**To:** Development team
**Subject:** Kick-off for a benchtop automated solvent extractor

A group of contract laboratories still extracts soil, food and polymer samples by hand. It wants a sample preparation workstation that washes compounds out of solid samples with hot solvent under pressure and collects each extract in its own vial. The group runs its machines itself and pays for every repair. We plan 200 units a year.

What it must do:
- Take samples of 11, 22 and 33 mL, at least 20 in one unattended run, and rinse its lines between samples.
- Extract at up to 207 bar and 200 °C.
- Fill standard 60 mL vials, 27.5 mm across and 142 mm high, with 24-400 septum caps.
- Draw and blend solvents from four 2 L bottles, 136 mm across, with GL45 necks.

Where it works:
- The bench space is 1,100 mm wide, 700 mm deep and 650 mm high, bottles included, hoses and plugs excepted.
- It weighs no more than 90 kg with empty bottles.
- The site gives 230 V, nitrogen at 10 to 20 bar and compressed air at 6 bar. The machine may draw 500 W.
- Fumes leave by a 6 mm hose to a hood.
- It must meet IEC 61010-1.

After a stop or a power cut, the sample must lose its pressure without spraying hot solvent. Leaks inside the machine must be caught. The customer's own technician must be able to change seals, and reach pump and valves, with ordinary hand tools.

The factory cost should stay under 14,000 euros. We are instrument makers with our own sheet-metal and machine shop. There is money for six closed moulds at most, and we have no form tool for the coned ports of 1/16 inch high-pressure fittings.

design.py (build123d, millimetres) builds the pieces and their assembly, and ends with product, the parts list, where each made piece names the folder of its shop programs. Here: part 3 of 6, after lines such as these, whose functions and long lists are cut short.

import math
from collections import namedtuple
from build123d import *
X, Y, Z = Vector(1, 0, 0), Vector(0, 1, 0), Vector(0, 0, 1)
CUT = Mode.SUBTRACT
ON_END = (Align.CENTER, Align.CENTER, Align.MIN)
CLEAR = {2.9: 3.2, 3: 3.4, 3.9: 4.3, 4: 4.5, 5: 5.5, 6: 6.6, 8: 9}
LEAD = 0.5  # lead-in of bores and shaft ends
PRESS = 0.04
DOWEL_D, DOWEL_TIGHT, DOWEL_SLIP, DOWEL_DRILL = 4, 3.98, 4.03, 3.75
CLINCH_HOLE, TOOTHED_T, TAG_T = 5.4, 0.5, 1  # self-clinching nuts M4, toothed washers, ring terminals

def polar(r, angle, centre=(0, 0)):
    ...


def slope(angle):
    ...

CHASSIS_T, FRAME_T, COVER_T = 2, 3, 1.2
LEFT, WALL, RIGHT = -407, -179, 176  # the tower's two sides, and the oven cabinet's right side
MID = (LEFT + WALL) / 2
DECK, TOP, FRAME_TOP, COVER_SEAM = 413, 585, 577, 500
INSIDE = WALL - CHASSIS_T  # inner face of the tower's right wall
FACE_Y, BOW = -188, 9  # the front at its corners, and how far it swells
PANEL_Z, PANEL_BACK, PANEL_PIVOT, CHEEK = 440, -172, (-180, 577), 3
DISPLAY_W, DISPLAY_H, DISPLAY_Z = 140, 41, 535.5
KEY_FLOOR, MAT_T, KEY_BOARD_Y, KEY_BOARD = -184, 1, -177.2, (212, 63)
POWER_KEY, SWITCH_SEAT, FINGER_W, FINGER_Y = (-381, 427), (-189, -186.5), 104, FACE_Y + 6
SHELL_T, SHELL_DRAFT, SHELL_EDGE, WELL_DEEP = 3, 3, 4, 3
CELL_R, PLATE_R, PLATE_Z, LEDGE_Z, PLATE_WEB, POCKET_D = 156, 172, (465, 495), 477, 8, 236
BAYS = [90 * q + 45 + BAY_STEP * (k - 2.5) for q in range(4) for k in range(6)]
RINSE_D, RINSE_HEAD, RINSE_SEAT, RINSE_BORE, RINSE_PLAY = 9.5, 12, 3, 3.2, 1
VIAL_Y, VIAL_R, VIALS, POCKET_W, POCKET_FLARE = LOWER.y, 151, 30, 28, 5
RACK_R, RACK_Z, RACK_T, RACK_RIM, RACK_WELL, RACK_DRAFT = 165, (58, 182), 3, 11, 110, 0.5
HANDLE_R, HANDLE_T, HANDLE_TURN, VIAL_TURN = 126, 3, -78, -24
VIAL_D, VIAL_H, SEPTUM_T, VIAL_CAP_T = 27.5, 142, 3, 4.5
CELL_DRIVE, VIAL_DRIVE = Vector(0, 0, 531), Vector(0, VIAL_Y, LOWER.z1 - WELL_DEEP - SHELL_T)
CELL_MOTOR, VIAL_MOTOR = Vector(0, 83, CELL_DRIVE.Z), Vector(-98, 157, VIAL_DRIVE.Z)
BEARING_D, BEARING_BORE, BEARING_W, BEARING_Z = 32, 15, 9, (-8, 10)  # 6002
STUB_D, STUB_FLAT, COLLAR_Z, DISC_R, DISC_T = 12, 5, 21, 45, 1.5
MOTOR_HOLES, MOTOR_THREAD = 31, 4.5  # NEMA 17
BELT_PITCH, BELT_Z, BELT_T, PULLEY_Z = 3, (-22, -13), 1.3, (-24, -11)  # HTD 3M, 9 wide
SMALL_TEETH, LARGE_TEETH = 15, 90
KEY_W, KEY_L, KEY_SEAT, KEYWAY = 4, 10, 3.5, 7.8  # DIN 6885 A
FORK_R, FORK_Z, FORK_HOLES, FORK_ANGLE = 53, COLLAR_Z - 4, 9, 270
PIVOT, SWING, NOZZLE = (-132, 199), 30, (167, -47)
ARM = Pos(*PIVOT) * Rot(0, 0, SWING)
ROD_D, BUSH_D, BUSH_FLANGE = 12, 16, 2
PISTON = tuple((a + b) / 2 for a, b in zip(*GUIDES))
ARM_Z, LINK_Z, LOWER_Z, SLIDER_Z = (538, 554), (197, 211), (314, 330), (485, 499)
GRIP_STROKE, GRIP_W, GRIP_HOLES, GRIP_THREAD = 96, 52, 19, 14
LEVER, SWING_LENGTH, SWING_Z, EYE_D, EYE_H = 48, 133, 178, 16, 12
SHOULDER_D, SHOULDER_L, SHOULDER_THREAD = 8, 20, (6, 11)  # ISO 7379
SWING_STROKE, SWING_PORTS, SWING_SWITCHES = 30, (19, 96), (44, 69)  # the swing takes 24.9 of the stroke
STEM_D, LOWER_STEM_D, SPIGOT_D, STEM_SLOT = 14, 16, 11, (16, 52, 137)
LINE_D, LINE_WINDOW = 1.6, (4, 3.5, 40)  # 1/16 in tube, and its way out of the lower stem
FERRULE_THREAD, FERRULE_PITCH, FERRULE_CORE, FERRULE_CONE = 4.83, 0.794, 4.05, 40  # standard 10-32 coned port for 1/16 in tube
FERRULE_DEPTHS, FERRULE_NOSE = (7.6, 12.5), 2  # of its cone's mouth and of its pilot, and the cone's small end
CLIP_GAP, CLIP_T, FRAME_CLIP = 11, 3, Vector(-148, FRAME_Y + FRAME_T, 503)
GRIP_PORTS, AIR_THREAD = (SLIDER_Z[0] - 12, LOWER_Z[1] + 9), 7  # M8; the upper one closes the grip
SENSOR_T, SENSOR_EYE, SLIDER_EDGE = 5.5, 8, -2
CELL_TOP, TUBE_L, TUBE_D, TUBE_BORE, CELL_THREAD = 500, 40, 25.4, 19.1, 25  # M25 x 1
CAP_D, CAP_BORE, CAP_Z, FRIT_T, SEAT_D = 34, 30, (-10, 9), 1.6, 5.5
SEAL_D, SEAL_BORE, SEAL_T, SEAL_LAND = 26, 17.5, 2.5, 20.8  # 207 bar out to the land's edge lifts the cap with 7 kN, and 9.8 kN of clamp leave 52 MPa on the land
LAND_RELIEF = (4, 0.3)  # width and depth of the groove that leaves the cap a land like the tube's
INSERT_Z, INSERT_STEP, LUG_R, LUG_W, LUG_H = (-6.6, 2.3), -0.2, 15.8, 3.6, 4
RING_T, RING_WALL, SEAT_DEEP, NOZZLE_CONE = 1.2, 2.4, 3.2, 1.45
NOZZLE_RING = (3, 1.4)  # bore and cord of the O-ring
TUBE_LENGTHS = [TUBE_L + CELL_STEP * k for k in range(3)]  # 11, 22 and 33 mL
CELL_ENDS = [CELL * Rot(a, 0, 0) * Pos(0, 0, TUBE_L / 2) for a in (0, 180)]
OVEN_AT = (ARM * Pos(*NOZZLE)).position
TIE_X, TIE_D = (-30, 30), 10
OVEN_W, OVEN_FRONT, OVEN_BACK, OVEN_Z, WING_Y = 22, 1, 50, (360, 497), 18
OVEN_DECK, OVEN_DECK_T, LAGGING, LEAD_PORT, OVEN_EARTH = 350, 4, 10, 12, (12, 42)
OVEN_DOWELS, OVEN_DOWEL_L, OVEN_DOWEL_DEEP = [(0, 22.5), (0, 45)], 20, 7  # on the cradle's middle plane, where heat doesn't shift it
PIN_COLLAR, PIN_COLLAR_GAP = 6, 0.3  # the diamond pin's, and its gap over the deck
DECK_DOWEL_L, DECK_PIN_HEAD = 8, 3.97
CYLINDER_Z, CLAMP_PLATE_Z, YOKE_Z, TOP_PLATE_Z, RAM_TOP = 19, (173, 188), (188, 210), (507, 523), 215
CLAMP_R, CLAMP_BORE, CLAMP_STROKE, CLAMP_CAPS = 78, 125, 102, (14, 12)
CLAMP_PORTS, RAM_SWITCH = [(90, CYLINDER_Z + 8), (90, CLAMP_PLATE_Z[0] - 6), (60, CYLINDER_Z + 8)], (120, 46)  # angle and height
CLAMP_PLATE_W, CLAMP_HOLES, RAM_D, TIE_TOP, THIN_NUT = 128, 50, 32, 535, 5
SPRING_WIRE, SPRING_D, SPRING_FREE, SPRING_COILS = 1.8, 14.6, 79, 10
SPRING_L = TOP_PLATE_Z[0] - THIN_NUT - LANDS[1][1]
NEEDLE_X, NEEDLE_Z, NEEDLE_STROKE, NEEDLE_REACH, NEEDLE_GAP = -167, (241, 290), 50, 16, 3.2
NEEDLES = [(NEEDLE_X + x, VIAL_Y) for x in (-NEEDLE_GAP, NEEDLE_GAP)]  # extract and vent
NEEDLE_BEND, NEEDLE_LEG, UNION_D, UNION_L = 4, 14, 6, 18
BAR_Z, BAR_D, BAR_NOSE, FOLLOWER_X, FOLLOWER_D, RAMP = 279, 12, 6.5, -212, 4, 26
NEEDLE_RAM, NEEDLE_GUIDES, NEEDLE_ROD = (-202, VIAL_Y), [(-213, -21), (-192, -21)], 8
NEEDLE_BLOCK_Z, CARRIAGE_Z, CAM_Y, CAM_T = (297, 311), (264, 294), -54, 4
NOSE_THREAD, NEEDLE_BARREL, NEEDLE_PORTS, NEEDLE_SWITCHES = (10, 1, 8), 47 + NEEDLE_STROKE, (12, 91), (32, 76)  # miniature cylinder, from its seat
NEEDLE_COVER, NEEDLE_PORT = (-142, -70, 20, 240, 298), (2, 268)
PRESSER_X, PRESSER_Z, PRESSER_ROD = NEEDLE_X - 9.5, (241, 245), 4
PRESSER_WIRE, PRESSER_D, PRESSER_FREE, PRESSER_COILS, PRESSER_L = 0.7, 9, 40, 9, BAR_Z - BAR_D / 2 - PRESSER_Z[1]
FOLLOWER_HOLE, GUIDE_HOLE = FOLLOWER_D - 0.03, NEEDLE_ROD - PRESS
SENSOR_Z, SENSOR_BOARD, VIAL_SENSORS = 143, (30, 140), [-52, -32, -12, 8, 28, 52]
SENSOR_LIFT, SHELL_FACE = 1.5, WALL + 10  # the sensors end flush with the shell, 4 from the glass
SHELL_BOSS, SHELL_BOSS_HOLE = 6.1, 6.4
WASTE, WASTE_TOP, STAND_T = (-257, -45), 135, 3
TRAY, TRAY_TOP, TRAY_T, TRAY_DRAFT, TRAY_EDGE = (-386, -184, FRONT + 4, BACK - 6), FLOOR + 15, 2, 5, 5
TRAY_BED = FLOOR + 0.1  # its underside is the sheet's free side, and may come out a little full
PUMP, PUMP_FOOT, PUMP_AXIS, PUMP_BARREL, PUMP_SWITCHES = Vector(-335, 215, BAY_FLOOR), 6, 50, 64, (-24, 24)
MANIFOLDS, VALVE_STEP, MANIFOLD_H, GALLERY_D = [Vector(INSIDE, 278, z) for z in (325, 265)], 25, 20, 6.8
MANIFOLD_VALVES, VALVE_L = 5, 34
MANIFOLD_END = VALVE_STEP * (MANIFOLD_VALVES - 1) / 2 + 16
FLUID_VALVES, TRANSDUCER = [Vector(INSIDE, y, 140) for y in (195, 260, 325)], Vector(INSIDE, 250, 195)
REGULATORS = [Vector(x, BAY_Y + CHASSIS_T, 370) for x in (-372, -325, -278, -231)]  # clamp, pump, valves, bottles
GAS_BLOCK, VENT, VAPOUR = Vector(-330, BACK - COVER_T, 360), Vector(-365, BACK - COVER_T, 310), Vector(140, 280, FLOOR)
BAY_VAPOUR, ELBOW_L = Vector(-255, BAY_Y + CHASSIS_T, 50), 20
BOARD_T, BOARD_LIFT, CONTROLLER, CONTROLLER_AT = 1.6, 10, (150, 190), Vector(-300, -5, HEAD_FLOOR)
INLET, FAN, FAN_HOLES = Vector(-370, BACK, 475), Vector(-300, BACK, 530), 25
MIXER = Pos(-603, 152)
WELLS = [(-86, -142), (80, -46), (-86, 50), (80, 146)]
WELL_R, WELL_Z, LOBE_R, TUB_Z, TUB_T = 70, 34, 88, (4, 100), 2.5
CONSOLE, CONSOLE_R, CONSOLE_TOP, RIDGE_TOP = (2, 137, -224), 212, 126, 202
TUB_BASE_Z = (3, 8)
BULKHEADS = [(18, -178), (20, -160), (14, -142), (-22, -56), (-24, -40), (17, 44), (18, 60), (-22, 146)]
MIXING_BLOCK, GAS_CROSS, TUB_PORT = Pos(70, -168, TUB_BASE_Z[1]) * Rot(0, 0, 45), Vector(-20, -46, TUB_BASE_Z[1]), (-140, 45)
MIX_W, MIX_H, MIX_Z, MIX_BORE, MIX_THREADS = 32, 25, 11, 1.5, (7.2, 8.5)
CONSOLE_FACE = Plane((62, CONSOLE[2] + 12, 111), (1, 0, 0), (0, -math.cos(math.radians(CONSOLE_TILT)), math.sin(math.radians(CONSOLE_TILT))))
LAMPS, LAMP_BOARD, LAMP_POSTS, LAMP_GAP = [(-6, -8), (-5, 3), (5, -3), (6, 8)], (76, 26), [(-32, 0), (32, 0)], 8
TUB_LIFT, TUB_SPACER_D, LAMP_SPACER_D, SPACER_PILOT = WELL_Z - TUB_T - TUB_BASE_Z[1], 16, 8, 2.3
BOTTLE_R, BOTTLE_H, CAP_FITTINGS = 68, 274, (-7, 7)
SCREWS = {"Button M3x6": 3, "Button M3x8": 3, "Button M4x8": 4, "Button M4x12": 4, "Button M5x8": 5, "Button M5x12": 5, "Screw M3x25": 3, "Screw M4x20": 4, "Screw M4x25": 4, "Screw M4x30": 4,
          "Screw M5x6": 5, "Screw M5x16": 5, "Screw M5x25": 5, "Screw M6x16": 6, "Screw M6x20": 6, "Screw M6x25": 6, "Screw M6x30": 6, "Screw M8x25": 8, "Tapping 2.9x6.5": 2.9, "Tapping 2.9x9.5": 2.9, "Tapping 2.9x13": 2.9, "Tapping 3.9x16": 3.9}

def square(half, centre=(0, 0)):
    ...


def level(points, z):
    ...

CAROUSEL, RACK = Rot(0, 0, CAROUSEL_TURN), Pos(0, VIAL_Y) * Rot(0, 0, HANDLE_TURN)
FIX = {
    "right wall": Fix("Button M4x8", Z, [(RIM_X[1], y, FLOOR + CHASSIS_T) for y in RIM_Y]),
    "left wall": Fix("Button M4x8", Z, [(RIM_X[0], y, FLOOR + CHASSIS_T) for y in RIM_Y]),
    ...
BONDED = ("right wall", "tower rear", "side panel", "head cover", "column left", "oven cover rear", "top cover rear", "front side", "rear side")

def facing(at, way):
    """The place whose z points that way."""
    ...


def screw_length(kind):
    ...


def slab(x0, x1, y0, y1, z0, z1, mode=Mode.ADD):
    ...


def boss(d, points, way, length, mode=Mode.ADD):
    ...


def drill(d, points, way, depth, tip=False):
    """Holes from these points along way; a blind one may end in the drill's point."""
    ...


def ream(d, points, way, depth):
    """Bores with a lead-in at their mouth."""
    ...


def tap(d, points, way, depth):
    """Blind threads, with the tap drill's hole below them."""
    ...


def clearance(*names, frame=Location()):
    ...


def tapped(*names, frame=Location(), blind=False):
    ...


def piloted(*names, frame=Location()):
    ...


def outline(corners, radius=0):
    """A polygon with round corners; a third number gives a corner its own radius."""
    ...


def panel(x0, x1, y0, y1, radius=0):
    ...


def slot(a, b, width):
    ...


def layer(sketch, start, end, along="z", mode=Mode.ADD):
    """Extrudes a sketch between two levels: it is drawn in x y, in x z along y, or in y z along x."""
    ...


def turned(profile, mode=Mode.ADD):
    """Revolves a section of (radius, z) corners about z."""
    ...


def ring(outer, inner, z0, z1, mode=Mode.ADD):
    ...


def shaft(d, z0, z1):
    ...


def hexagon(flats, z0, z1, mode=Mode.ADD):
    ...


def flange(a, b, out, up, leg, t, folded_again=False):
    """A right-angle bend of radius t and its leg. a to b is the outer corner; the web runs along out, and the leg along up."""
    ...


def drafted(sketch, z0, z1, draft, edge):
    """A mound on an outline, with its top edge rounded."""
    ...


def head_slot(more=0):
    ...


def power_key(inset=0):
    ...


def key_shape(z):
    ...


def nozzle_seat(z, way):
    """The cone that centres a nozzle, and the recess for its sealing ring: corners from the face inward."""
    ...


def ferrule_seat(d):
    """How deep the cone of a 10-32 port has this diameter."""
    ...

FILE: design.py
def make_top_plate():
    z0, z1 = TOP_PLATE_Z
    with BuildPart() as part:
        layer(panel(-42, 42, -16, 34, 4), z0, z1)
        layer(slot((0, 0), (0, -30), STEM_D + 3), z0, z1, mode=CUT)
        drill(TIE_D + 0.5, [(x, 0, z0) for x in TIE_X], Z, z1 - z0)
    return part.part


def make_clamp_spring():
    with BuildPart() as part:
        ring(SPRING_D, SPRING_D - 2 * SPRING_WIRE, 0, SPRING_L)
    return part.part


# Cell
def cell_tube(length):
    end, r, thread = length / 2, TUBE_D / 2, CELL_THREAD / 2
    half = [(TUBE_BORE / 2, end), (SEAL_LAND / 2, end), (thread, end - thread + SEAL_LAND / 2), (thread, end - 8), (thread - 0.8, end - 8), (thread - 0.8, end - 10), (r, end - 10)]
    with BuildPart() as part:
        turned([*half, *[(x, -z) for x, z in reversed(half)]])
    return part.part


def make_cell_tube():
    return cell_tube(TUBE_LENGTHS[0])


def make_medium_cell_tube():
    return cell_tube(TUBE_LENGTHS[1])


def make_long_cell_tube():
    return cell_tube(TUBE_LENGTHS[2])


def make_cell_cap():
    (z0, z1), r, bore = CAP_Z, CAP_D / 2, CAP_BORE / 2
    groove, frit = (INSERT_Z[0] - RING_T - 0.1, INSERT_Z[0]), SEAL_T + FRIT_T
    wide, deep = LAND_RELIEF
    with BuildPart() as part:
        turned([(bore, z0), (r - LEAD, z0), (r, z0 + LEAD), (r, z1 - 1), (r - 1, z1), *nozzle_seat(z1, -1), (0.8, z1 - SEAT_DEEP), (0.8, frit + 0.4), (8, frit + 0.4), (8, frit), (9.6, frit), (9.6, SEAL_T),
                (bore, SEAL_T), (bore, groove[1]), (bore + 0.7, groove[1]), (bore + 0.7, groove[0]), (bore, groove[0])])
        ring(SEAL_LAND + 2 * wide, SEAL_LAND, SEAL_T, SEAL_T + deep, CUT)
        layer(slot((-LUG_R + 1.8, 0), (LUG_R - 1.8, 0), LUG_W + 0.4), z0, INSERT_Z[0] + 5, mode=CUT)  # slots for the insert's lugs
    return part.part


def make_cell_insert():
    """Its plain counterbore backs the seal, and keeps seal and frit in the cap when the tube is out."""
    z0, z1 = INSERT_Z
    with BuildPart() as part:
        with BuildSketch(Plane.XY.offset(z0)):
            Circle(CAP_BORE / 2 - 0.1)
            SlotOverall(2 * LUG_R, LUG_W)
        extrude(amount=LUG_H)
        ring(CAP_BORE - 0.2, CELL_THREAD, z0, z1)
        drill(CELL_THREAD, [(0, 0, z0)], Z, z1 - z0)
        drill(SEAL_D + 0.1, [(0, 0, z1)], -Z, z1 - INSERT_STEP)
    return part.part


# Needle head
def make_needle_block():
    z0, z1 = NEEDLE_BLOCK_Z
    with BuildPart() as part:
        layer(panel(-224, INSIDE, CAM_Y, -3, 1), z0, z1)
        drill(NOSE_THREAD[0], level([NEEDLE_RAM], z0), Z, z1 - z0)
        ream(GUIDE_HOLE, level(NEEDLE_GUIDES, z0), Z, z1 - z0)
        tapped("needle block", "cam plate", blind=True)
    return part.part


def make_needle_carriage():
    z0, z1 = CARRIAGE_Z
    with BuildPart() as part:
        layer(panel(-221, INSIDE - 3, CAM_Y + 4, -13, 1), z0, z1)
        ream(NEEDLE_ROD + 0.03, level(NEEDLE_GUIDES, z1), -Z, z1 - z0)
        ream(BAR_D, [(INSIDE - 3, VIAL_Y, BAR_Z)], -X, 40)
        drill(5, level([NEEDLE_RAM], z1), -Z, z1 - BAR_Z)
        layer(slot((FOLLOWER_X, BAR_Z), (FOLLOWER_X + NEEDLE_REACH, BAR_Z), FOLLOWER_D + 0.1), CAM_Y, VIAL_Y, "y", CUT)
    return part.part


NEEDLE_BAR = Plane((NEEDLE_X, VIAL_Y, BAR_Z), Y, X).location


def make_needle_bar():
    """Along its own z, which is 0 between the needles."""
    with BuildPart() as part:
        shaft(BAR_D - 0.05, -70, BAR_NOSE)
        drill(LINE_D + 0.05, [(0, -BAR_D / 2, z) for z in (-NEEDLE_GAP, NEEDLE_GAP)], Y, BAR_D)
        drill(3, [(-BAR_D / 2, 0, z) for z in (-NEEDLE_GAP, NEEDLE_GAP)], X, BAR_D)  # a set screw for each needle
        drill(PRESSER_ROD + 0.1, [(0, -BAR_D / 2, PRESSER_X - NEEDLE_X)], Y, BAR_D)
        drill(FOLLOWER_HOLE, [(-BAR_D / 2, 0, FOLLOWER_X - NEEDLE_X)], X, BAR_D)
    return part.part


def make_presser_foot():
    """It holds the vial down while the needles draw out of its septum."""
    z0, z1 = PRESSER_Z
    with BuildPart() as part:
        layer(panel(PRESSER_X - 4, NEEDLE_X + 8, VIAL_Y - 7.5, VIAL_Y + 7.5, 2), z0, z1)
        drill(2.2, level(NEEDLES, z0), Z, z1 - z0)
        drill(3, [(PRESSER_X, VIAL_Y, z0)], Z, z1 - z0)
    return part.part


def make_presser_spring():
    with BuildPart() as part:
        ring(PRESSER_D, PRESSER_D - 2 * PRESSER_WIRE, 0, PRESSER_L)
    return part.part


CAM_PATH = [(FOLLOWER_X, BAR_Z + 1), (FOLLOWER_X, BAR_Z - 2), (FOLLOWER_X + NEEDLE_REACH, BAR_Z - RAMP), (FOLLOWER_X + NEEDLE_REACH, BAR_Z - NEEDLE_STROKE - 1)]


def make_cam_plate():
    """Its slot pushes the needles out over the vial, then guides them straight down."""
    with BuildPart() as part:
        layer(panel(-224, INSIDE - 1, BAR_Z - NEEDLE_STROKE - 9, NEEDLE_BLOCK_Z[1], 3), CAM_Y - CAM_T, CAM_Y, "y")
        for a, b in zip(CAM_PATH, CAM_PATH[1:]):
            layer(slot(a, b, FOLLOWER_D + 0.2), CAM_Y - CAM_T, CAM_Y, "y", CUT)
        clearance("cam plate")
    return part.part


def make_needle_cover():
    x1, y0, y1, z0, z1 = NEEDLE_COVER
    with BuildPart() as part:
        layer(outline([(WALL, y0), (x1, y0, 3), (x1, y1, 3), (WALL, y1)]), z0, z1)
        slab(WALL, x1 - 1.6, y0 + 1.6, y1 - 1.6, z0, z1 - 1.6, CUT)
        boss(8, [(WALL, y, z) for _, y, z in FIX["needle cover"].points], X, 14)
        piloted("needle cover")
    return part.part


def make_sensor_shell():
    """The board lies inside it on two bosses, and each sensor stands in a window."""
    w, h = (size / 2 + 0.5 for size in SENSOR_BOARD)
    with BuildPart() as part:
        layer(outline([(WALL, VIAL_Y - 19), (SHELL_FACE, VIAL_Y - 15, 2), (SHELL_FACE, VIAL_Y + 15, 2), (WALL, VIAL_Y + 19)]), SENSOR_Z - h - 2.5, SENSOR_Z + h + 2.5)
        slab(WALL, WALL + SENSOR_LIFT + BOARD_T, VIAL_Y - w, VIAL_Y + w, SENSOR_Z - h, SENSOR_Z + h, CUT)
        slab(WALL, SHELL_FACE - 3, VIAL_Y - 13, VIAL_Y + 13, SENSOR_Z - 59, SENSOR_Z + 59, CUT)
        for z in VIAL_SENSORS:
            layer(panel(VIAL_Y - 5.7, VIAL_Y + 5.7, SENSOR_Z + z - 3.5, SENSOR_Z + z + 3.5, 0.5), WALL, SHELL_FACE, "x", CUT)
        boss(SHELL_BOSS, [(WALL, y, z) for _, y, z in FIX["sensor board"].points], X, SENSOR_LIFT + BOARD_T)
        piloted("sensor board")
    return part.part


def make_waste_stand():
    """It is welded into the drip tray, whose floor so stays whole."""
    (x, y), t, z = WASTE, STAND_T, TRAY_BED + TRAY_T
    x0, x1, back = x - 32, x + 32, y + 26
    with BuildPart() as part:
        slab(x0, x1, back - t, back, z + 2 * t, WASTE_TOP - 2 * t)
        flange((x0, back, z), (x1, back, z), -Z, -Y, 74, t)
        flange((x0, back, WASTE_TOP), (x1, back, WASTE_TOP), Z, -Y, 48, t)
        drill(VIAL_D + 1, level([WASTE], WASTE_TOP), -Z, t)
    return part.part


# Manifolds
STATIONS = [VALVE_STEP * (k - (MANIFOLD_VALVES - 1) / 2) for k in range(MANIFOLD_VALVES)]
MIX_PORTS = [Rot(0, 0, a) * Plane((MIX_W / 2, 0, MIX_Z), Y, X).location for a in (180, 90, 0, 270)]

def make_air_manifold():
    """One gallery with an M8 port at each end, and a row of screw-in valves above it, which turn past each other."""
    end = MANIFOLD_END
    with BuildPart() as part:
        layer(panel(-end, end, -19, 9, 1), 0, MANIFOLD_H)
        drill(GALLERY_D, [(-end, 0, 8)], X, 2 * end)
        for side in -1, 1:
            drill(8, [(side * end, 0, 8)], X * -side, 10)
        drill(5, [(x, 0, MANIFOLD_H) for x in STATIONS], -Z, MANIFOLD_H - 8)
        drill(CLEAR[4], [(side * (end - 8), -12, 0) for side in (-1, 1)], Z, MANIFOLD_H)
    return part.part


def make_mixing_block():
    """A valve in each side; their fine drillings meet under the outlet, so that no dead leg keeps the last solvent."""
    with BuildPart() as part:
        layer(panel(-MIX_W / 2, MIX_W / 2, -MIX_W / 2, MIX_W / 2, 2), 0, MIX_H)
        for port in MIX_PORTS:
            inward = (Z * MIX_Z - port.position).normalized()
            tap(5, [port.position], inward, MIX_THREADS[0])
            drill(MIX_BORE, [port.position], inward, MIX_W / 2)
        tap(8, [(0, 0, MIX_H)], -Z, MIX_THREADS[1])
        drill(MIX_BORE, [(0, 0, MIX_H)], -Z, MIX_H - MIX_Z)
        clearance("mixing block", frame=MIXER * MIXING_BLOCK)
    return part.part


# Solvent mixer
def rounded_off(sketch, convex, concave):
    """An outline whose outer and inner corners have these radii."""
    face = sketch.face()
    corners = {1: [], -1: []}
    for v in face.vertices():
        ways = [(e % 0 if (e @ 0 - Vector(v)).length < 1e-4 else -(e % 1)) for e in face.edges() if min((e @ 0 - Vector(v)).length, (e @ 1 - Vector(v)).length) < 1e-4]
        if (between := ways[0] + ways[1]).length > 0.02:
            corners[1 if face.is_inside(Vector(v) + between.normalized() * 0.2) else -1].append(Vector(v))
    for kind, radius in (1, convex), (-1, concave):
        if corners[kind]:
            face = face.fillet_2d(radius, [face.vertices().sort_by_distance(p)[0] for p in corners[kind]])
    return Sketch([face])


def tub_plan(inset):
    with BuildSketch() as plan:
        add(slot(WELLS[0], (WELLS[0][0], 126), 2 * (LOBE_R - inset)))
        add(slot((90, -122), WELLS[3], 2 * (LOBE_R - inset)))
        add(panel(-50, 75, -203 + inset, 200 - inset))
    return rounded_off(plan.sketch, 8 - inset, 6 + inset)


def clear_of_wells(sketch, inset):
    with BuildSketch() as plan:
        add(sketch)
        with Locations(WELLS):
            Circle(WELL_R + 8 + inset, mode=CUT)
    return rounded_off(Sketch([plan.faces().sort_by(SortBy.AREA)[-1]]), 11.5 - inset, 5 + inset)


def tub_body(wall=0, skirt=0):
    (z0, z1), lean = TUB_Z, slope(SHELL_DRAFT)
    inset, (x0, x1, nose) = wall - skirt * lean, CONSOLE
    with BuildSketch() as front:
        add(panel(x0 + inset, x1 - inset, nose - 20, -120 - inset))
        with Locations(((x0 + x1) / 2, nose - 8 + CONSOLE_R)):
            Circle(CONSOLE_R - inset, mode=Mode.INTERSECT)
    with BuildPart() as console:
        extrude(Plane.XY.offset(z0 - skirt) * rounded_off(front.sketch, 11 - inset, 0), CONSOLE_TOP - wall - z0 + skirt, dir=Z, taper=SHELL_DRAFT)
        split(bisect_by=CONSOLE_FACE.offset(-wall), keep=Keep.BOTTOM)
        fillet([e for f in console.faces() if f.normal_at().Z > 0.3 for e in f.edges()], SHELL_EDGE + 1 - wall)
    ridge = outline([(-16 + wall, -197 + wall, 22 - wall), (44 - wall, -197 + wall, 36 - wall), (44 - wall, 186 - wall), (-46 + wall, 186 - wall), (-46 + wall, -120), (-16 + wall, -120)])
    rim, well = WELL_R + wall + (z1 - WELL_Z) * lean, WELL_R + wall
    with BuildPart() as hollow:
        turned([(0, WELL_Z - wall), (well, WELL_Z - wall, 2 + wall), (rim, z1 - wall, 3.5 - wall), (rim + 4.2, z1 - wall), (rim + 4.2, RIDGE_TOP), (0, RIDGE_TOP)])
    with BuildPart() as body:
        add(drafted(tub_plan(inset), z0 - skirt, z1 - wall, SHELL_DRAFT, SHELL_EDGE - wall))
        add(console.part)
        add(drafted(clear_of_wells(ridge, wall), z1 - 8, RIDGE_TOP - wall, 2, SHELL_EDGE - wall))
        add([Pos(*at) * hollow.part for at in WELLS], mode=CUT)
    return body.part


def make_tub():
    with BuildPart() as part:
        add(tub_body())
        add(tub_body(TUB_T, 1), mode=CUT)
        drill(8, level(BULKHEADS, RIDGE_TOP), -Z, TUB_T + 1)
        drill(5.2, [CONSOLE_FACE.from_local_coords(p) for p in LAMPS], -CONSOLE_FACE.z_dir, TUB_T + 1)
        drill(18, [(190, *TUB_PORT)], -X, 30)
    return part.part


def make_tub_base():
    with BuildPart() as part:
        layer(tub_plan(TUB_T + 1), *TUB_BASE_Z)
        clearance("tub", frame=MIXER)
        tapped("mixing block", "gas cross", frame=MIXER)
    return part.part


def welded_spacer(d, length):
    """Its foot, z = 0, is welded to the tub; a tapping screw goes into its other end."""
    with BuildPart() as part:
        ring(d, SPACER_PILOT, 0, length)
    return part.part


def make_tub_spacer():
    return welded_spacer(TUB_SPACER_D, TUB_LIFT)


def make_lamp_spacer():
    return welded_spacer(LAMP_SPACER_D, LAMP_GAP)


# Standard parts
def make_screw(kind):
    d, length = SCREWS[kind], screw_length(kind)
    r, head = d / 2, {3: 5.5, 4: 7, 5: 8.5, 6: 10, 8: 13}.get(d, 0) / 2
    with BuildPart() as part:
        shank = [(0, -length), (0.77 * r, -length), (r, 0.12 * min(d, 5) - length), (r, 0)]
        if kind.startswith("Screw"):
            turned([*shank, (head, 0), (head, 0.9 * d), (0.9 * head, d), (0, d)])
            hexagon(0.8 * d, 0.45 * d, d, CUT)
        elif kind.startswith("Button"):
            turned([*shank, (0.95 * d, 0), (0.95 * d, 0.08 * d), (0.8 * d, 0.3 * d, d), (0.42 * d, 0.55 * d), (0, 0.55 * d)])
            hexagon(0.62 * d, 0.2 * d, d, CUT)
        else:
            turned([(0, -length), (0.2 * r, -length), (r, 0.8 * d - length), (r, 0), (0.95 * d, 0), (0.95 * d, 0.48 * d), (0.62 * d, 0.83 * d), (0, 0.83 * d)])
    return part.part


def make_round(outer, inner, length, start=0):
    """Washers, rings, sleeves, magnets and discs."""
    with BuildPart() as part:
        ring(outer, inner, start, start + length)
    return part.part


def make_pin(d, length, start=0):
    with BuildPart() as part:
        shaft(d, start, start + length)
    return part.part


def diamond(length):
    """Relieves a pin's lower end along y, which leaves it two lands."""
    for side in -1, 1:
        layer(outline([(-3, 0), (0, side * 1.5), (3, 0), (3, side * 3), (-3, side * 3)]), 0, length, mode=CUT)


def make_diamond_pin():
    """Its lower end is relieved along y, the way that the oven grows from its round dowel. Its collar is shut in between block and deck."""
    tip = OVEN_DECK_T + PIN_COLLAR_GAP
    with BuildPart() as part:
        shaft(DOWEL_D, 0, OVEN_DOWEL_L)
        diamond(tip)
        boss(PIN_COLLAR, [(0, 0, tip)], Z, OVEN_Z[0] - OVEN_DECK - PIN_COLLAR_GAP)
    return part.part


def make_deck_diamond_pin():
    """Its shank is pressed into the deck, with the lands up and down. Its head holds the deck level on the frame, and is free toward the round dowel."""
    head, shank, neck = DECK_PIN_HEAD / 2, DOWEL_D / 2, FRAME_T + LEAD
    with BuildPart() as part:
        turned([(0, 0), (head - LEAD, 0), (head, LEAD), (head, neck), (shank, neck), (shank, DECK_DOWEL_L - LEAD), (shank - LEAD, DECK_DOWEL_L), (0, DECK_DOWEL_L)])
        diamond(neck)
    return part.part


def make_nut(flats, d, high):
    with BuildPart() as part:
        hexagon(flats, 0, high)
        drill(d, [(0, 0, 0)], Z, high)
    return part.part


def make_foot(d, high):
    with BuildPart() as part:
        turned([(0, -high), (0.42 * d, -high), (d / 2, 0), (0, 0)])
    return part.part


def make_spacer(d, length, stud):
    """Hexagon spacer, tapped at the top, with a stud below if stud isn't 0."""
    with BuildPart() as part:
        hexagon(2 * d - 1 + (d < 4) / 2, 0, length)
        if stud:
            boss(d, [(0, 0, 0)], -Z, stud)
        drill(d, [(0, 0, length)], -Z, spacer_thread(length))
    return part.part


def spacer_thread(length):
    return min(length - 0.5, 10)


def make_bush():
    with BuildPart() as part:
        turned([(ROD_D / 2 + 0.02, -14), (BUSH_D / 2 - LEAD, -14), ((BUSH_D + PRESS) / 2, LEAD - 14), ((BUSH_D + PRESS) / 2, 0), (10, 0), (10, BUSH_FLANGE), (ROD_D / 2 + 0.02, BUSH_FLANGE)])
    return part.part


GUIDE_FOOT = LINK_Z[1] - 8


def make_guide_rod():
    with BuildPart() as part:
        shaft(ROD_D, GUIDE_FOOT, ARM_Z[1])
        drill(6, [(0, 0, GUIDE_FOOT)], Z, 14)
    return part.part


def make_shoulder_screw():
    (thread, long), r, head = SHOULDER_THREAD, SHOULDER_D / 2 - 0.015, -SHOULDER_L - 5.5
    with BuildPart() as part:
        turned([(0, long), (thread / 2, long), (thread / 2, 0), (r, 0), (r, -SHOULDER_L), (6.5, -SHOULDER_L), (6.5, head), (0, head)])
        hexagon(4, head, head + 3.3, CUT)
    return part.part


def make_presser_screw():
    r, length = PRESSER_ROD / 2 - 0.01, PRESSER_L + BAR_D
    with BuildPart() as part:
        turned([(0, -4), (1.5, -4), (1.5, 0), (r, 0), (r, length), (3.5, length), (3.5, length + 3), (0, length + 3)])
        hexagon(2, length + 1.3, length + 3, CUT)
    return part.part


def make_clinch_nut(d, hole, across, high):
    with BuildPart() as part:
        turned([(d / 2, -0.9), (hole / 2, -0.9), (hole / 2, 0), (across / 2, 0), (across / 2, high), (d / 2, high)])
    return part.part


def make_key():
    with BuildPart() as part:
        layer(key_shape(0), KEY_SEAT, KEY_SEAT + KEY_W, "x")
    return part.part


def make_nozzle_ring():
    """Free; recess and nipple squeeze it by a tenth. z = 0 is the face of its seat."""
    with BuildPart() as part:
        with Locations((0, 0, NOZZLE_RING[1] / 2 - SEAT_DEEP)):
            Torus(sum(NOZZLE_RING) / 2, NOZZLE_RING[1] / 2)
    return part.part


def make_snap_ring():
    """One open turn of flat wire without lugs, so that the tube passes."""
    with BuildPart() as part:
        ring(CAP_BORE + 1.4, CAP_BORE + 1.4 - 2 * RING_WALL, INSERT_Z[0] - RING_T, INSERT_Z[0])
        slab(-3, 3, 0, CAP_BORE, CAP_Z[0], 0, CUT)
    return part.part


def make_ferrule_nut():
    """With its ferrule; z = 0 is the mouth of the port."""
    bore, seat = LINE_D / 2 + 0.02, lambda d: (d / 2, -ferrule_seat(d))
    with BuildPart() as part:
        hexagon(6.35, 1, 5)
        turned([seat(FERRULE_NOSE + 0.2), seat(3.6), (1.8, -5), (FERRULE_THREAD / 2, -5), (FERRULE_THREAD / 2, 1), (0, 1), (0, seat(FERRULE_NOSE + 0.2)[1])])
        drill(2 * bore, [(0, 0, 5)], -Z, 20)
    return part.part


def make_line_clip():
    """A saddle for two lines, which run along its y."""
    with BuildPart() as part:
        layer(panel(-8, 8, -3.5, 3.5, 1), 0, CLIP_T)
        for x in -CLIP_GAP / 2, CLIP_GAP / 2:
            layer(slot((x, -1), (x, LINE_D / 2), LINE_D), -4, 4, "y", CUT)
        drill(CLEAR[3], [(0, 0, 0)], Z, CLIP_T)
    return part.part


# Bought units
def make_motor():
    with BuildPart() as part:
        layer(outline([(a * x, b * y) for a, b, x, y in ((1, 1, 21, 17), (1, 1, 17, 21), (-1, 1, 17, 21), (-1, 1, 21, 17), (-1, -1, 21, 17), (-1, -1, 17, 21), (1, -1, 17, 21), (1, -1, 21, 17))]), 0, 40)
        boss(22, [(0, 0, 0)], -Z, 2)
        slab(-8, 8, 21, 27, 28, 38)  # keyed socket
        drill(5.1, [(0, 0, -2)], Z, 38)
        drill(22.4, [(0, 0, 9)], Z, 22)
        drill(3, level(square(MOTOR_HOLES / 2), 0), Z, MOTOR_THREAD)
    return part.part


def make_rotor():
    with BuildPart() as part:
        shaft(5, PULLEY_Z[0], 35.8)
        boss(22, [(0, 0, 9.2)], Z, 21.6)
        slab(2, 3, -3, 3, PULLEY_Z[0], -4, CUT)
    return part.part


def tip_radius(teeth):
    return teeth * BELT_PITCH / 2 / math.pi - 0.38


def toothed(teeth):
    with BuildSketch() as rim:
        Circle(tip_radius(teeth))
        with PolarLocations(tip_radius(teeth) - 0.3, teeth, 180 / teeth):
            Circle(0.9, mode=CUT)
    return rim.sketch


SET_SCREW_Z = PULLEY_Z[1] + 3


def make_motor_pulley():
    z0, z1 = PULLEY_Z
    with BuildPart() as part:
        layer(toothed(SMALL_TEETH), z0, z1)
        boss(18, [(0, 0, z0), (0, 0, z1 - 1.5)], Z, 1.5)
        boss(14, [(0, 0, z1)], Z, 6)
        drill(5, [(0, 0, z0)], Z, 20)
        drill(3, [(0, 0, SET_SCREW_Z)], X, 8)
    return part.part


def make_spindle_pulley():
    z0, z1 = PULLEY_Z
    with BuildPart() as part:
        layer(toothed(LARGE_TEETH), z0, z1)
        ring(72, 28, z1 - 7, z1, CUT)
        boss(20, [(0, 0, z1)], Z, BEARING_Z[0] - z1)
        drill(STUB_D, [(0, 0, z0)], Z, 20)
        slab(0, KEYWAY, -KEY_W / 2, KEY_W / 2, z0, 0, CUT)
    return part.part


def make_belt(span):
    big, small = tip_radius(LARGE_TEETH), tip_radius(SMALL_TEETH)
    turn = math.degrees(math.acos((big - small) / span))
    with BuildPart() as part:
        for more, mode in (BELT_T, Mode.ADD), (0, CUT):
            with BuildSketch(mode=Mode.PRIVATE) as loop:
                with BuildLine():
                    a = ThreePointArc([polar(big + more, angle) for angle in (turn, 180, -turn)])
                    b = ThreePointArc([polar(small + more, angle, (span, 0)) for angle in (turn, 0, -turn)])
                    Line(a @ 0, b @ 0)
                    Line(a @ 1, b @ 1)
                make_face()
            layer(loop.sketch, *BELT_Z, mode=mode)
    return part.part


def make_fork_sensor():
    with BuildPart() as part:
        layer(slot((-FORK_HOLES, -FORK_R), (FORK_HOLES, -FORK_R), 7), FORK_Z, FORK_Z + 3)
        slab(-3, 3, -FORK_R - 4, 7 - DISC_R, FORK_Z, FORK_Z + 10)
        slab(-3, 3, -DISC_R - 2, 0, COLLAR_Z - 1, COLLAR_Z + DISC_T + 1, CUT)
        drill(3.2, [(x, -FORK_R, FORK_Z) for x in (-FORK_HOLES, FORK_HOLES)], Z, 3)
    return part.part


def make_grip_cylinder():
    with BuildPart() as part:
        layer(panel(-GRIP_W / 2, GRIP_W / 2, -GRIP_W / 2, GRIP_W / 2, 6), LOWER_Z[1], SLIDER_Z[0])
        drill(40, [(0, 0, LOWER_Z[1] + 15)], Z, 116.3 + 4)
        drill(ROD_D + 0.1, [(0, 0, SLIDER_Z[0])], -Z, 30)
        drill(6, level(square(GRIP_HOLES), LOWER_Z[1]), Z, GRIP_THREAD)
        drill(6, level(square(GRIP_HOLES), SLIDER_Z[0]), -Z, GRIP_THREAD)
        drill(8, [(0, GRIP_W / 2, z) for z in GRIP_PORTS], -Y, AIR_THREAD)
    return part.part


def make_grip_piston():
    z = LOWER_Z[1] + 19
    with BuildPart() as part:
        turned([(0, z), (19.95, z), (19.95, z + 20), (ROD_D / 2, z + 20), (ROD_D / 2, ARM_Z[0]), (5, ARM_Z[0]), (5, ARM_Z[1] - 1), (0, ARM_Z[1] - 1)])
    return part.part


EYE_Z = (0.2 - EYE_H / 2, EYE_H / 2 - 0.2)


def make_swing_cylinder():
    with BuildPart() as part:
        boss(EYE_D, [(0, 0, EYE_Z[0])], Z, EYE_Z[1] - EYE_Z[0])
        slab(0, 12, -6, 6, *EYE_Z)
        boss(22, [(12, 0, 0)], X, 61 + SWING_STROKE)
        boss(8, [(x, 0, -9) for x in SWING_PORTS], -Z, 12)
        drill(20, [(30, 0, 0)], X, 23 + SWING_STROKE)
        drill(8.1, [(70, 0, 0)], X, 40)
        drill(SHOULDER_D + 0.01, [(0, 0, -20)], Z, 40)
    return part.part


def make_swing_rod():
    with BuildPart() as part:
        boss(19.9, [(32.5, 0, 0)], X, 23)
        boss(8, [(40, 0, 0)], X, SWING_LENGTH - 45)
        boss(EYE_D, [(SWING_LENGTH, 0, EYE_Z[0])], Z, EYE_Z[1] - EYE_Z[0])
        drill(SHOULDER_D + 0.01, [(SWING_LENGTH, 0, -20)], Z, 40)
    return part.part


def make_reed_switch(bore):
    """With the clip that snaps on a cylinder along z."""
    with BuildPart() as part:
        ring(bore + 2.4, bore, -4, 4)
        slab(0.5 - bore / 2, bore / 2 - 0.5, -bore, 0, -4, 4, CUT)
        slab(-3, 3, bore / 2, bore / 2 + 6, -11, 11)
    return part.part


def make_grip_sensor():
    with BuildPart() as part:
        slab(-12, 12, 0, SENSOR_T, -5, 5)
        drill(3, [(0, 0, 0)], Y, SENSOR_T)
        drill(4, [(SENSOR_EYE, SENSOR_T, 0)], -Y, 0.1)  # sensing face
    return part.part


def clamp_port(angle, z):
    return Rot(0, 0, angle) * Plane((CLAMP_R + 2, 0, z), Y, X).location


def make_clamp_cylinder():
    z0, z1, (foot, head), bore = CYLINDER_Z, CLAMP_PLATE_Z[0], CLAMP_CAPS, CLAMP_BORE / 2
    with BuildPart() as part:
        turned([(0, z0), (CLAMP_R, z0), (CLAMP_R, z1), (RAM_D / 2 + 0.05, z1), (RAM_D / 2 + 0.05, z1 - head), (bore, z1 - head), (bore, z0 + foot), (0, z0 + foot)])
        drill(8, level(square(CLAMP_HOLES), z1), -Z, 14)
        for angle, z in CLAMP_PORTS:
            at, inward = clamp_port(angle, z).position, -Vector(polar(1, angle))
            boss(11, [at], inward, 4)
            drill(8, [at], inward, AIR_THREAD)
        layer(Rot(0, 0, RAM_SWITCH[0]) * panel(CLAMP_R - 5, CLAMP_R + 1, -2.5, 2.5), z0, z1, mode=CUT)  # slot for the switch
    return part.part


def make_ram():
    z, top, r = CYLINDER_Z + CLAMP_CAPS[0], CLAMP_PLATE_Z[0] - CLAMP_CAPS[1] - CLAMP_STROKE, CLAMP_BORE / 2 - 0.1
    with BuildPart() as part:
        turned([(0, z), (r, z), (r, top), (RAM_D / 2, top), (RAM_D / 2, RAM_TOP - 1), (RAM_D / 2 - 1, RAM_TOP), (0, RAM_TOP)])
    return part.part


def make_ram_switch():
    with BuildPart() as part:
        slab(CLAMP_R - 5, CLAMP_R, -2.52, 2.52, -12, 12)
    return part.part


def make_pressure_switch():
    with BuildPart() as part:
        boss(8, [(0, 0, 0)], -Z, 6)
        hexagon(14, 0, 8)
        boss(14, [(0, 0, 8)], Z, 22)
    return part.part


def make_port_valve(branch):
    """A swivelling body on an M8 stud, with its supply along x and its pilot line along branch."""
    with BuildPart() as part:
        boss(8, [(0, 0, 0)], -Z, 6)
        hexagon(13, 0, 5)
        boss(14, [(0, 0, 5)], Z, 23)
        boss(9, [(0, 0, 12)], X, 14)
        boss(7, [(0, 0, 24)], branch, 12)
    return part.part


def make_thermocouple():
    with BuildPart() as part:
        hexagon(6, -5, 0)
        turned([(0, 0), (2, 0), (2, 6), (1.5, 6), (1.5, 30), (0, 30)])
    return part.part


def make_cutout():
    with BuildPart() as part:
        turned([(0, -6), (2, -6), (2, 0), (8, 0), (8, 13), (0, 13)])
        for x in -5, 5:
            slab(x - 0.4, x + 0.4, -3, 3, 13, 20)
    return part.part


def make_needle_cylinder():
    z, (nose, _, long) = NEEDLE_BLOCK_Z[1], NOSE_THREAD
    with BuildPart() as part:
        turned([(2.55, z - long), (nose / 2, z - long), (nose / 2, z), (9.5, z), (9.5, z + NEEDLE_BARREL), (0, z + NEEDLE_BARREL), (0, z + 84), (8, z + 84), (8, z + 22), (2.55, z + 22)])
        boss(7, [(-9, 0, z + port) for port in NEEDLE_PORTS], -X, 11)
    return part.part


def make_needle_piston():
    z = NEEDLE_BLOCK_Z[1] + 22.5 + NEEDLE_STROKE
    with BuildPart() as part:
        turned([(0, CARRIAGE_Z[1] - 7), (2.5, CARRIAGE_Z[1] - 7), (2.5, z), (7.95, z), (7.95, z + 11), (0, z + 11)])
    return part.part


def make_needle():
    """Its tail is bent to the rear, where there is room for a union."""
    (z0, z1), r = NEEDLE_Z, LINE_D / 2
    with BuildPart() as part:
        with BuildLine() as tail:
            FilletPolyline((0, 0, z0 + 5), (0, 0, z1), (0, NEEDLE_LEG, z1), radius=NEEDLE_BEND)
        with BuildSketch(Plane.XY.offset(z0 + 5)):
            Circle(r)
            Circle(r / 2, mode=CUT)
        sweep(path=tail.wire())
        turned([(0, z0), (r, z0 + 4), (r, z0 + 5), (0, z0 + 5)])
        drill(0.6, [(0, 0, z0 + 6)], X, 1)  # side port
    return part.part


def make_pump():
    with BuildPart() as part:
        layer(panel(-38, 38, -70, 70, 4), 0, PUMP_FOOT)
        for y in -48, 38:
            slab(-35, 35, y, y + 10, PUMP_FOOT, 85)
        boss(PUMP_BARREL, [(0, -40, PUMP_AXIS)], Y, 80)
        boss(34, [(0, -100, PUMP_AXIS)], Y, 200)
        boss(12, [(0, y, 20) for y in (-85, 85)], Z, 60)  # check valves
        boss(9, [(0, y, 80) for y in (-43, 43)], Z, 16)
        clearance("pump", frame=Pos(PUMP))
    return part.part


def make_solenoid():
    with BuildPart() as part:
        turned([(0.8, -6), (2.5, -6), (2.5, 0), (4, 0), (4, 0.8), (10, 0.8), (10, 26), (2, 28), (2, VALVE_L), (0.8, VALVE_L)])  # it seats on its captive sealing ring
        slab(-3, 3, 8, 14, 16, 24)  # keyed socket
    return part.part


def make_bottle_valve():
    with BuildPart() as part:
        add(make_solenoid())
        boss(7, [(0, -8, 5)], -Y, 8)  # exhaust
    return part.part


def make_vent_union():
    """A tee on a bulkhead stud, which ends outside in a barb for the hose to a fume hood."""
    with BuildPart() as part:
        hexagon(11, 0, 24)
        boss(9, [(0, 0, 17)], X, 14)
        barbs = [corner for z in (-18, -24) for corner in ((2.8, z), (3.3, z), (2.8, z - 5))]
        turned([(0, 0), (4, 0), (4, -8), (2.8, -8), *barbs, (0, barbs[-1][1])])
        drill(4.2, [(0, 0, 24)], -Z, 60)
        drill(4.2, [(0, 0, 17)], X, 14)
    return part.part


def make_fitting():
    with BuildPart() as part:
        hexagon(11, 0, 12)
        boss(8, [(0, 0, 0)], -Z, 8)
        drill(4.2, [(0, 0, -8)], Z, 20)
    return part.part


def make_plug():
    with BuildPart() as part:
        hexagon(11, 0, 4)
        boss(8, [(0, 0, 0)], -Z, 8)
    return part.part


def make_gland():
    with BuildPart() as part:
        hexagon(24, 0, 5)
        turned([(0, -10), (10, -10), (10, 8), (12, 8), (12, 20, 4), (0, 20)])
        drill(13.4, [(0, 0, -10)], Z, 30)
    return part.part


def make_fluid_valve():
    with BuildPart() as part:
        layer(slot((-24, 0), (24, 0), 16), 0, 4)
        boss(36, [(0, 0, 0)], Z, 42)
        hexagon(22, 42, 64)
        boss(7, [(-18, 0, 54)], X, 36)
        boss(8, [(0, 0, 28)], Y, 23)  # pilot air
        drill(CLEAR[4], [(x, 0, 0) for x in (-24, 24)], Z, 4)
    return part.part


def make_transducer():
    with BuildPart() as part:
        layer(slot((-24, 0), (24, 0), 16), 0, 4)
        slab(-17, 17, -12, 12, 0, 24)
        boss(19, [(0, 0, 24)], Z, 45)
        drill(5, [(0, 12, 12)], -Y, 7)
        drill(CLEAR[4], [(x, 0, 0) for x in (-24, 24)], Z, 4)
    return part.part


def make_regulator():
    with BuildPart() as part:
        layer(panel(-17, 17, -17, 17, 4), 0, 40)
        turned([(0, 0), (10, 0), (10, -11), (6, -11), (6, -14), (8.5, -14), (8.5, -30), (0, -30)])
        drill(5, [(0, 0, 40)], -Z, 7)
    return part.part


def make_gauge():
    """It stands on its stud, through which the tube comes."""
    with BuildPart() as part:
        turned([(1, -12), (4, -12), (4, 0), (20, 0), (20, 20, 1), (18, 20), (18, 19), (0, 19), (0, -2), (1, -2)])
    return part.part


def make_gas_relief():
    with BuildPart() as part:
        boss(5, [(0, 0, 0)], -Z, 6)
        hexagon(10, 0, 12)
        boss(13, [(0, 0, 12)], Z, 7)  # spring cap
        boss(9, [(0, 0, 6)], Y, ELBOW_L)
        drill(5, [(0, ELBOW_L, 6)], -Y, 7)  # for the bottle valve
    return part.part


def make_gas_block():
    with BuildPart() as part:
        slab(-42, 42, -26, 0, -14, 14)
        boss(11, [(x, 0, 0) for x in (-20, 20)], Y, 18)
        boss(6, [(0, 0, 0)], Y, 22)
        drill(4, [(x, 0, 0) for x in (-36, 36)], -Y, 10)
    return part.part


def make_vapour_sensor():
    with BuildPart() as part:
        layer(slot((0, -16), (0, 16), 12), 0, 3)
        boss(19, [(0, 0, 0)], Z, 20)
        drill(CLEAR[3], [(0, y, 0) for y in (-16, 16)], Z, 3)
    return part.part


def make_supply():
    with BuildPart() as part:
        slab(-48.5, 48.5, -64.5, 64.5, 0, 30)
        slab(-48.5, 48.5, 50, 64.5, 16, 30, CUT)  # terminal strip
        drill(3, [(x, 0, 0) for x in (-16.5, 16.5)], Z, 5)
    return part.part


def make_relay():
    with BuildPart() as part:
        slab(-22, 22, -29, 29, 0, 24)
        for side in -1, 1:
            slab(-6, 6, side * 18, side * 29, 4, 24, CUT)
        drill(CLEAR[4], [(0, y, 0) for y in (-24, 24)], Z, 4)
    return part.part


def make_earth_tag():
    with BuildPart() as part:
        layer(slot((0, 0), (-10, 0), 8), 0, TAG_T)
        drill(4.3, [(0, 0, 0)], Z, TAG_T)
    return part.part


def make_inlet():
    with BuildPart() as part:
        layer(panel(-25, 25, -24, 24, 4), 0, 3, "y")
        layer(panel(-14, 14, -20.5, 20.5, 2), -42, 0, "y")
        layer(outline([(-12, -17), (12, -17), (12, -5), (8, -1), (-8, -1), (-12, -5)]), -13, 3, "y", CUT)  # IEC 60320 C14
        slab(-11, 11, 2, 3, 5, 15, CUT)  # fuse drawer
        drill(CLEAR[3], [(x, 0, 0) for x in (-20, 20)], Y, 3)
    return part.part


def make_fan():
    with BuildPart() as part:
        layer(panel(-30, 30, -30, 30, 4), 0, 25)
        drill(57, [(0, 0, 0)], Z, 25)
        boss(26, [(0, 0, 1)], Z, 23)
        with PolarLocations(20, 7), Locations(Pos(0, 0, 12) * Rot(50, 0, 0)):
            Box(19, 18, 1.2)
        drill(CLEAR[4], level(square(FAN_HOLES), 0), Z, 25)
    return part.part


def make_power_switch():
    (x, z), (front, rear) = POWER_KEY, SWITCH_SEAT
    with BuildPart() as part:
        layer(power_key(0.1), front, FACE_Y + 24, "y")
        layer(power_key(-1), front - 2, front, "y")
        layer(power_key(2), FACE_Y - 8, front, "y")
        for side in -1, 1:  # sprung catches
            end = x + side * 14.9
            slab(end - side, end - 2 * side, front, front + 12, z - 3, z + 3, CUT)
            layer(outline([(end - side, rear), (end + 0.6 * side, rear), (end - side / 2, rear + 5), (end - side, rear + 5)]), z - 2, z + 2)
    return part.part


def make_display():
    with BuildPart() as part:
        layer(panel(MID - 84, MID + 84, DISPLAY_Z - 25, DISPLAY_Z + 25, 1), KEY_BOARD_Y, KEY_BOARD_Y + BOARD_T, "y")
        slab(MID - 74, MID + 74, KEY_FLOOR + 0.3, KEY_BOARD_Y, DISPLAY_Z - 23, DISPLAY_Z + 23)
        slab(MID - 12, MID + 12, KEY_BOARD_Y, KEY_BOARD_Y + 8, DISPLAY_Z + 5, DISPLAY_Z + 11)
        clearance("display")
    return part.part


def make_hinge_shaft():
    with BuildPart() as part:
        turned([(0, 0), (4.45, 0), (4.45, CHEEK), (2, CHEEK), (2, 16), (0, 16)])
    return part.part


def make_bottle():
    """2 L, with a GL45 neck."""
    with BuildPart() as part:
        for wall, top, mode in (0, BOTTLE_H, Mode.ADD), (3, BOTTLE_H + 1, CUT):
            r, neck = BOTTLE_R - wall, 22.5 - 1.5 * wall
            turned([(0, 4 + wall), (40, 4 + wall), (48, wall), (r, wall, 10 - wall), (r, 162, 75 - wall), (neck, 238, 14 + wall), (neck, top), (0, top)], mode)
        turned([(21, BOTTLE_H - 28), (25, BOTTLE_H - 28, 1.5), (25, BOTTLE_H - 24, 1.5), (21, BOTTLE_H - 24)])  # bead under the cap
    return part.part


def make_bottle_cap():
    with BuildPart() as part:
        turned([(22.5, -22), (27, -22), (27, 4, 2), (0, 4), (0, 0), (22.5, 0)])
        with PolarLocations(27.6, 24), Locations((0, 0, -19)):
            Cylinder(1.4, 25, align=ON_END, mode=CUT)
        drill(6, [(x, 0, 0) for x in CAP_FITTINGS], Z, 4)
    return part.part


def make_tube_nut():
    with BuildPart() as part:
        turned([(1.7, -4), (3, -4), (3, 0), (3.4, 0), (3.4, 5), (4.7, 5), (4.7, 12), (1.7, 12)])
    return part.part


def make_bulkhead():
    with BuildPart() as part:
        hexagon(10, 0, 4)
        turned([(2.9, -9), (3.6, -9), (4.4, -TUB_T - 0.1), (3.95, -TUB_T - 0.1), (3.95, 11), (1.7, 11), (1.7, 0), (2.9, 0)])
        drill(3.4, [(0, 0, 0)], Z, 4)
        for a, b in (5, 0.8), (0.8, 5):
            slab(-a, a, -b, b, -9, 0, CUT)  # four sprung legs
    return part.part


def make_gas_cross():
    with BuildPart() as part:
        hexagon(24, 0, 16)
        drill(CLEAR[4], [(0, 0, 0)], Z, 16)
    return part.part


def make_vial():
    r = VIAL_D / 2
    with BuildPart() as part:
        turned([(0, 0), (r, 0, 2), (r, VIAL_H - 18, 3), (12, VIAL_H - 14), (12, VIAL_H), (9, VIAL_H), (9, VIAL_H - 15), (r - 1.2, VIAL_H - 21), (r - 1.2, 1.5), (0, 1.5)])
    return part.part


def make_vial_cap():
    """24-400, open-topped."""
    with BuildPart() as part:
        turned([(12, -10), (14, -10), (14, VIAL_CAP_T, 1), (7.5, VIAL_CAP_T), (7.5, SEPTUM_T), (12, SEPTUM_T)])
    return part.part


WASTE_PORTS = [(1.6, -3, 0), (1.6, 3, 0), (4, 0, 4.5)]  # diameter and place


def make_waste_septum():
    with BuildPart() as part:
        boss(23.8, [(0, 0, VIAL_H)], Z, SEPTUM_T)
        for d, x, y in WASTE_PORTS:
            drill(d, [(x, y, VIAL_H)], Z, SEPTUM_T)
    return part.part


def make_edge_trim():
    with BuildPart() as part:
        layer(head_slot(4), WALL - COVER_T - 1, WALL + 1, "x")
        layer(head_slot(5) - head_slot(), WALL - COVER_T, WALL, "x", CUT)
        layer(head_slot(-1), WALL - 5, WALL + 5, "x", CUT)
        split(bisect_by=Plane.XY.offset(DECK + 4))
    return part.part


def make_grommet(hole, wall):
    r = hole / 2
    with BuildPart() as part:
        turned([(r - 2, -1.5), (r + 2, -1.5), (r + 2, 0), (r, 0), (r, wall), (r + 0.6, wall), (r - 0.5, wall + 1.5), (r - 2, wall + 1.5)])
    return part.part


# Where the copies stand
def seats(kind):
    return [fix.frame * facing(p, fix.way) * Pos(0, 0, TOOTHED_T * (name in BONDED and k == 0)) for name, fix in FIX.items() if fix.kind == kind for k, p in enumerate(fix.points)]


def bonded(d):
    return [name for name in BONDED if SCREWS[FIX[name].kind] == d]


def bonding_seats(d):
    return [facing(FIX[name].points[0], FIX[name].way) for name in bonded(d)]


def clinch_host(name, at):
    return "Bay wall-1" if name == "bay wall top" else "Head chassis-1" if at.Z >= DECK else "Left wall-1" if at.X < MID else "Right wall-1"


def screws(*names):
    """The copies that these fixings use."""
    count, found = {}, []
    for name, fix in FIX.items():
        for _ in fix.points:
            count[fix.kind] = count.get(fix.kind, 0) + 1
            found += [f"{fix.kind}-{count[fix.kind]}"] * (name in names)
    return found


def copies(piece, first, last=None):
    """copies("Pin", 3) names the first three, copies("Pin", 2, 3) the second and third."""
    return [f"{piece}-{k}" for k in (range(1, first + 1) if last is None else range(first, last + 1))]


def span(at, motor):
    return (motor - at).length


def toward(at, motor):
    return Pos(at) * Rot(0, 0, math.degrees(math.atan2(motor.Y - at.Y, motor.X - at.X)))

CELL_SPINDLE, VIAL_SPINDLE = Pos(CELL_DRIVE) * CAROUSEL, Pos(0, 0, VIAL_DRIVE.Z) * RACK
MOTORS = [Pos(CELL_MOTOR), Pos(VIAL_MOTOR) * Rot(0, 0, 90)]
ON_WALL = [Plane(at, -Y, -X).location for at in MANIFOLDS]
VIALS_AT = [Pos(*polar(VIAL_R, VIAL_TURN, (0, VIAL_Y)), RACK_Z[0] + RACK_T), Pos(*WASTE, TRAY_BED + TRAY_T + STAND_T)]
BOTTLES = [MIXER * Pos(*at, WELL_Z) for at in WELLS]
PANEL_HINGES = [facing((LEFT, *PANEL_PIVOT), X), facing((WALL, *PANEL_PIVOT), -X)]
VALVES = [  # ten on the manifolds, three on the regulators, the purge valve, then the mixer's four
    *[place * Pos(x, 0, MANIFOLD_H) for place in ON_WALL for x in STATIONS],
    *[facing(at + Y * 40, Y) for at in REGULATORS[:3]],
    Plane(TRANSDUCER + (-12, 0, 12), Y, Z).location,
    *[MIXER * MIXING_BLOCK * port for port in MIX_PORTS],
]
GALLERY_ENDS = [place * facing((side * MANIFOLD_END, 0, 8), X * side) for place in ON_WALL for side in (-1, 1)]
FITTINGS = [*GALLERY_ENDS[:3], MIXER * MIXING_BLOCK * Pos(0, 0, MIX_H)]  # the last is the mixer's
GAS_RELIEF, VENT_UNION = Plane(REGULATORS[3] + Y * 40, X, Y).location, Plane(VENT, X, -Y).location
BOTTLE_VALVE = GAS_RELIEF * Plane((0, ELBOW_L, 6), Z, Y).location
ON_GRIP = [ARM * Plane((PISTON[0], PISTON[1] + GRIP_W / 2, z), X, Y).location for z in GRIP_PORTS]
ON_CLAMP = [Pos(OVEN_AT) * clamp_port(*port) for port in CLAMP_PORTS]
RAM_SLOT = Pos(OVEN_AT + Z * RAM_SWITCH[1]) * Rot(0, 0, RAM_SWITCH[0])
NOZZLES = [end * facing((0, 0, CAP_Z[1]), -Z) for end in CELL_ENDS]
STEMS = [ARM * Plane((*NOZZLE, ARM_Z[0]), Y, -Z).location, ARM * Pos(*NOZZLE, LOWER_Z[1]) * Rot(0, 0, 30)]
RINSE_TUBES = [CAROUSEL * Pos(*polar(CELL_R, 90 * k), PLATE_Z[1] - RINSE_SEAT) for k in range(4)]
# A cell of 22 mL and one of 33 mL hang by their upper caps in two front bays
BAY_CELLS = [CAROUSEL * Rot(0, 0, BAYS[15 + k]) * Pos(CELL_R, 0, LEDGE_Z - CAP_Z[0] - TUBE_LENGTHS[k] / 2) for k in (1, 2)]
ALL_ENDS = [*CELL_ENDS, *[place * Rot(a, 0, 0) * Pos(0, 0, length / 2) for place, length in zip(BAY_CELLS, TUBE_LENGTHS[1:]) for a in (0, 180)]]
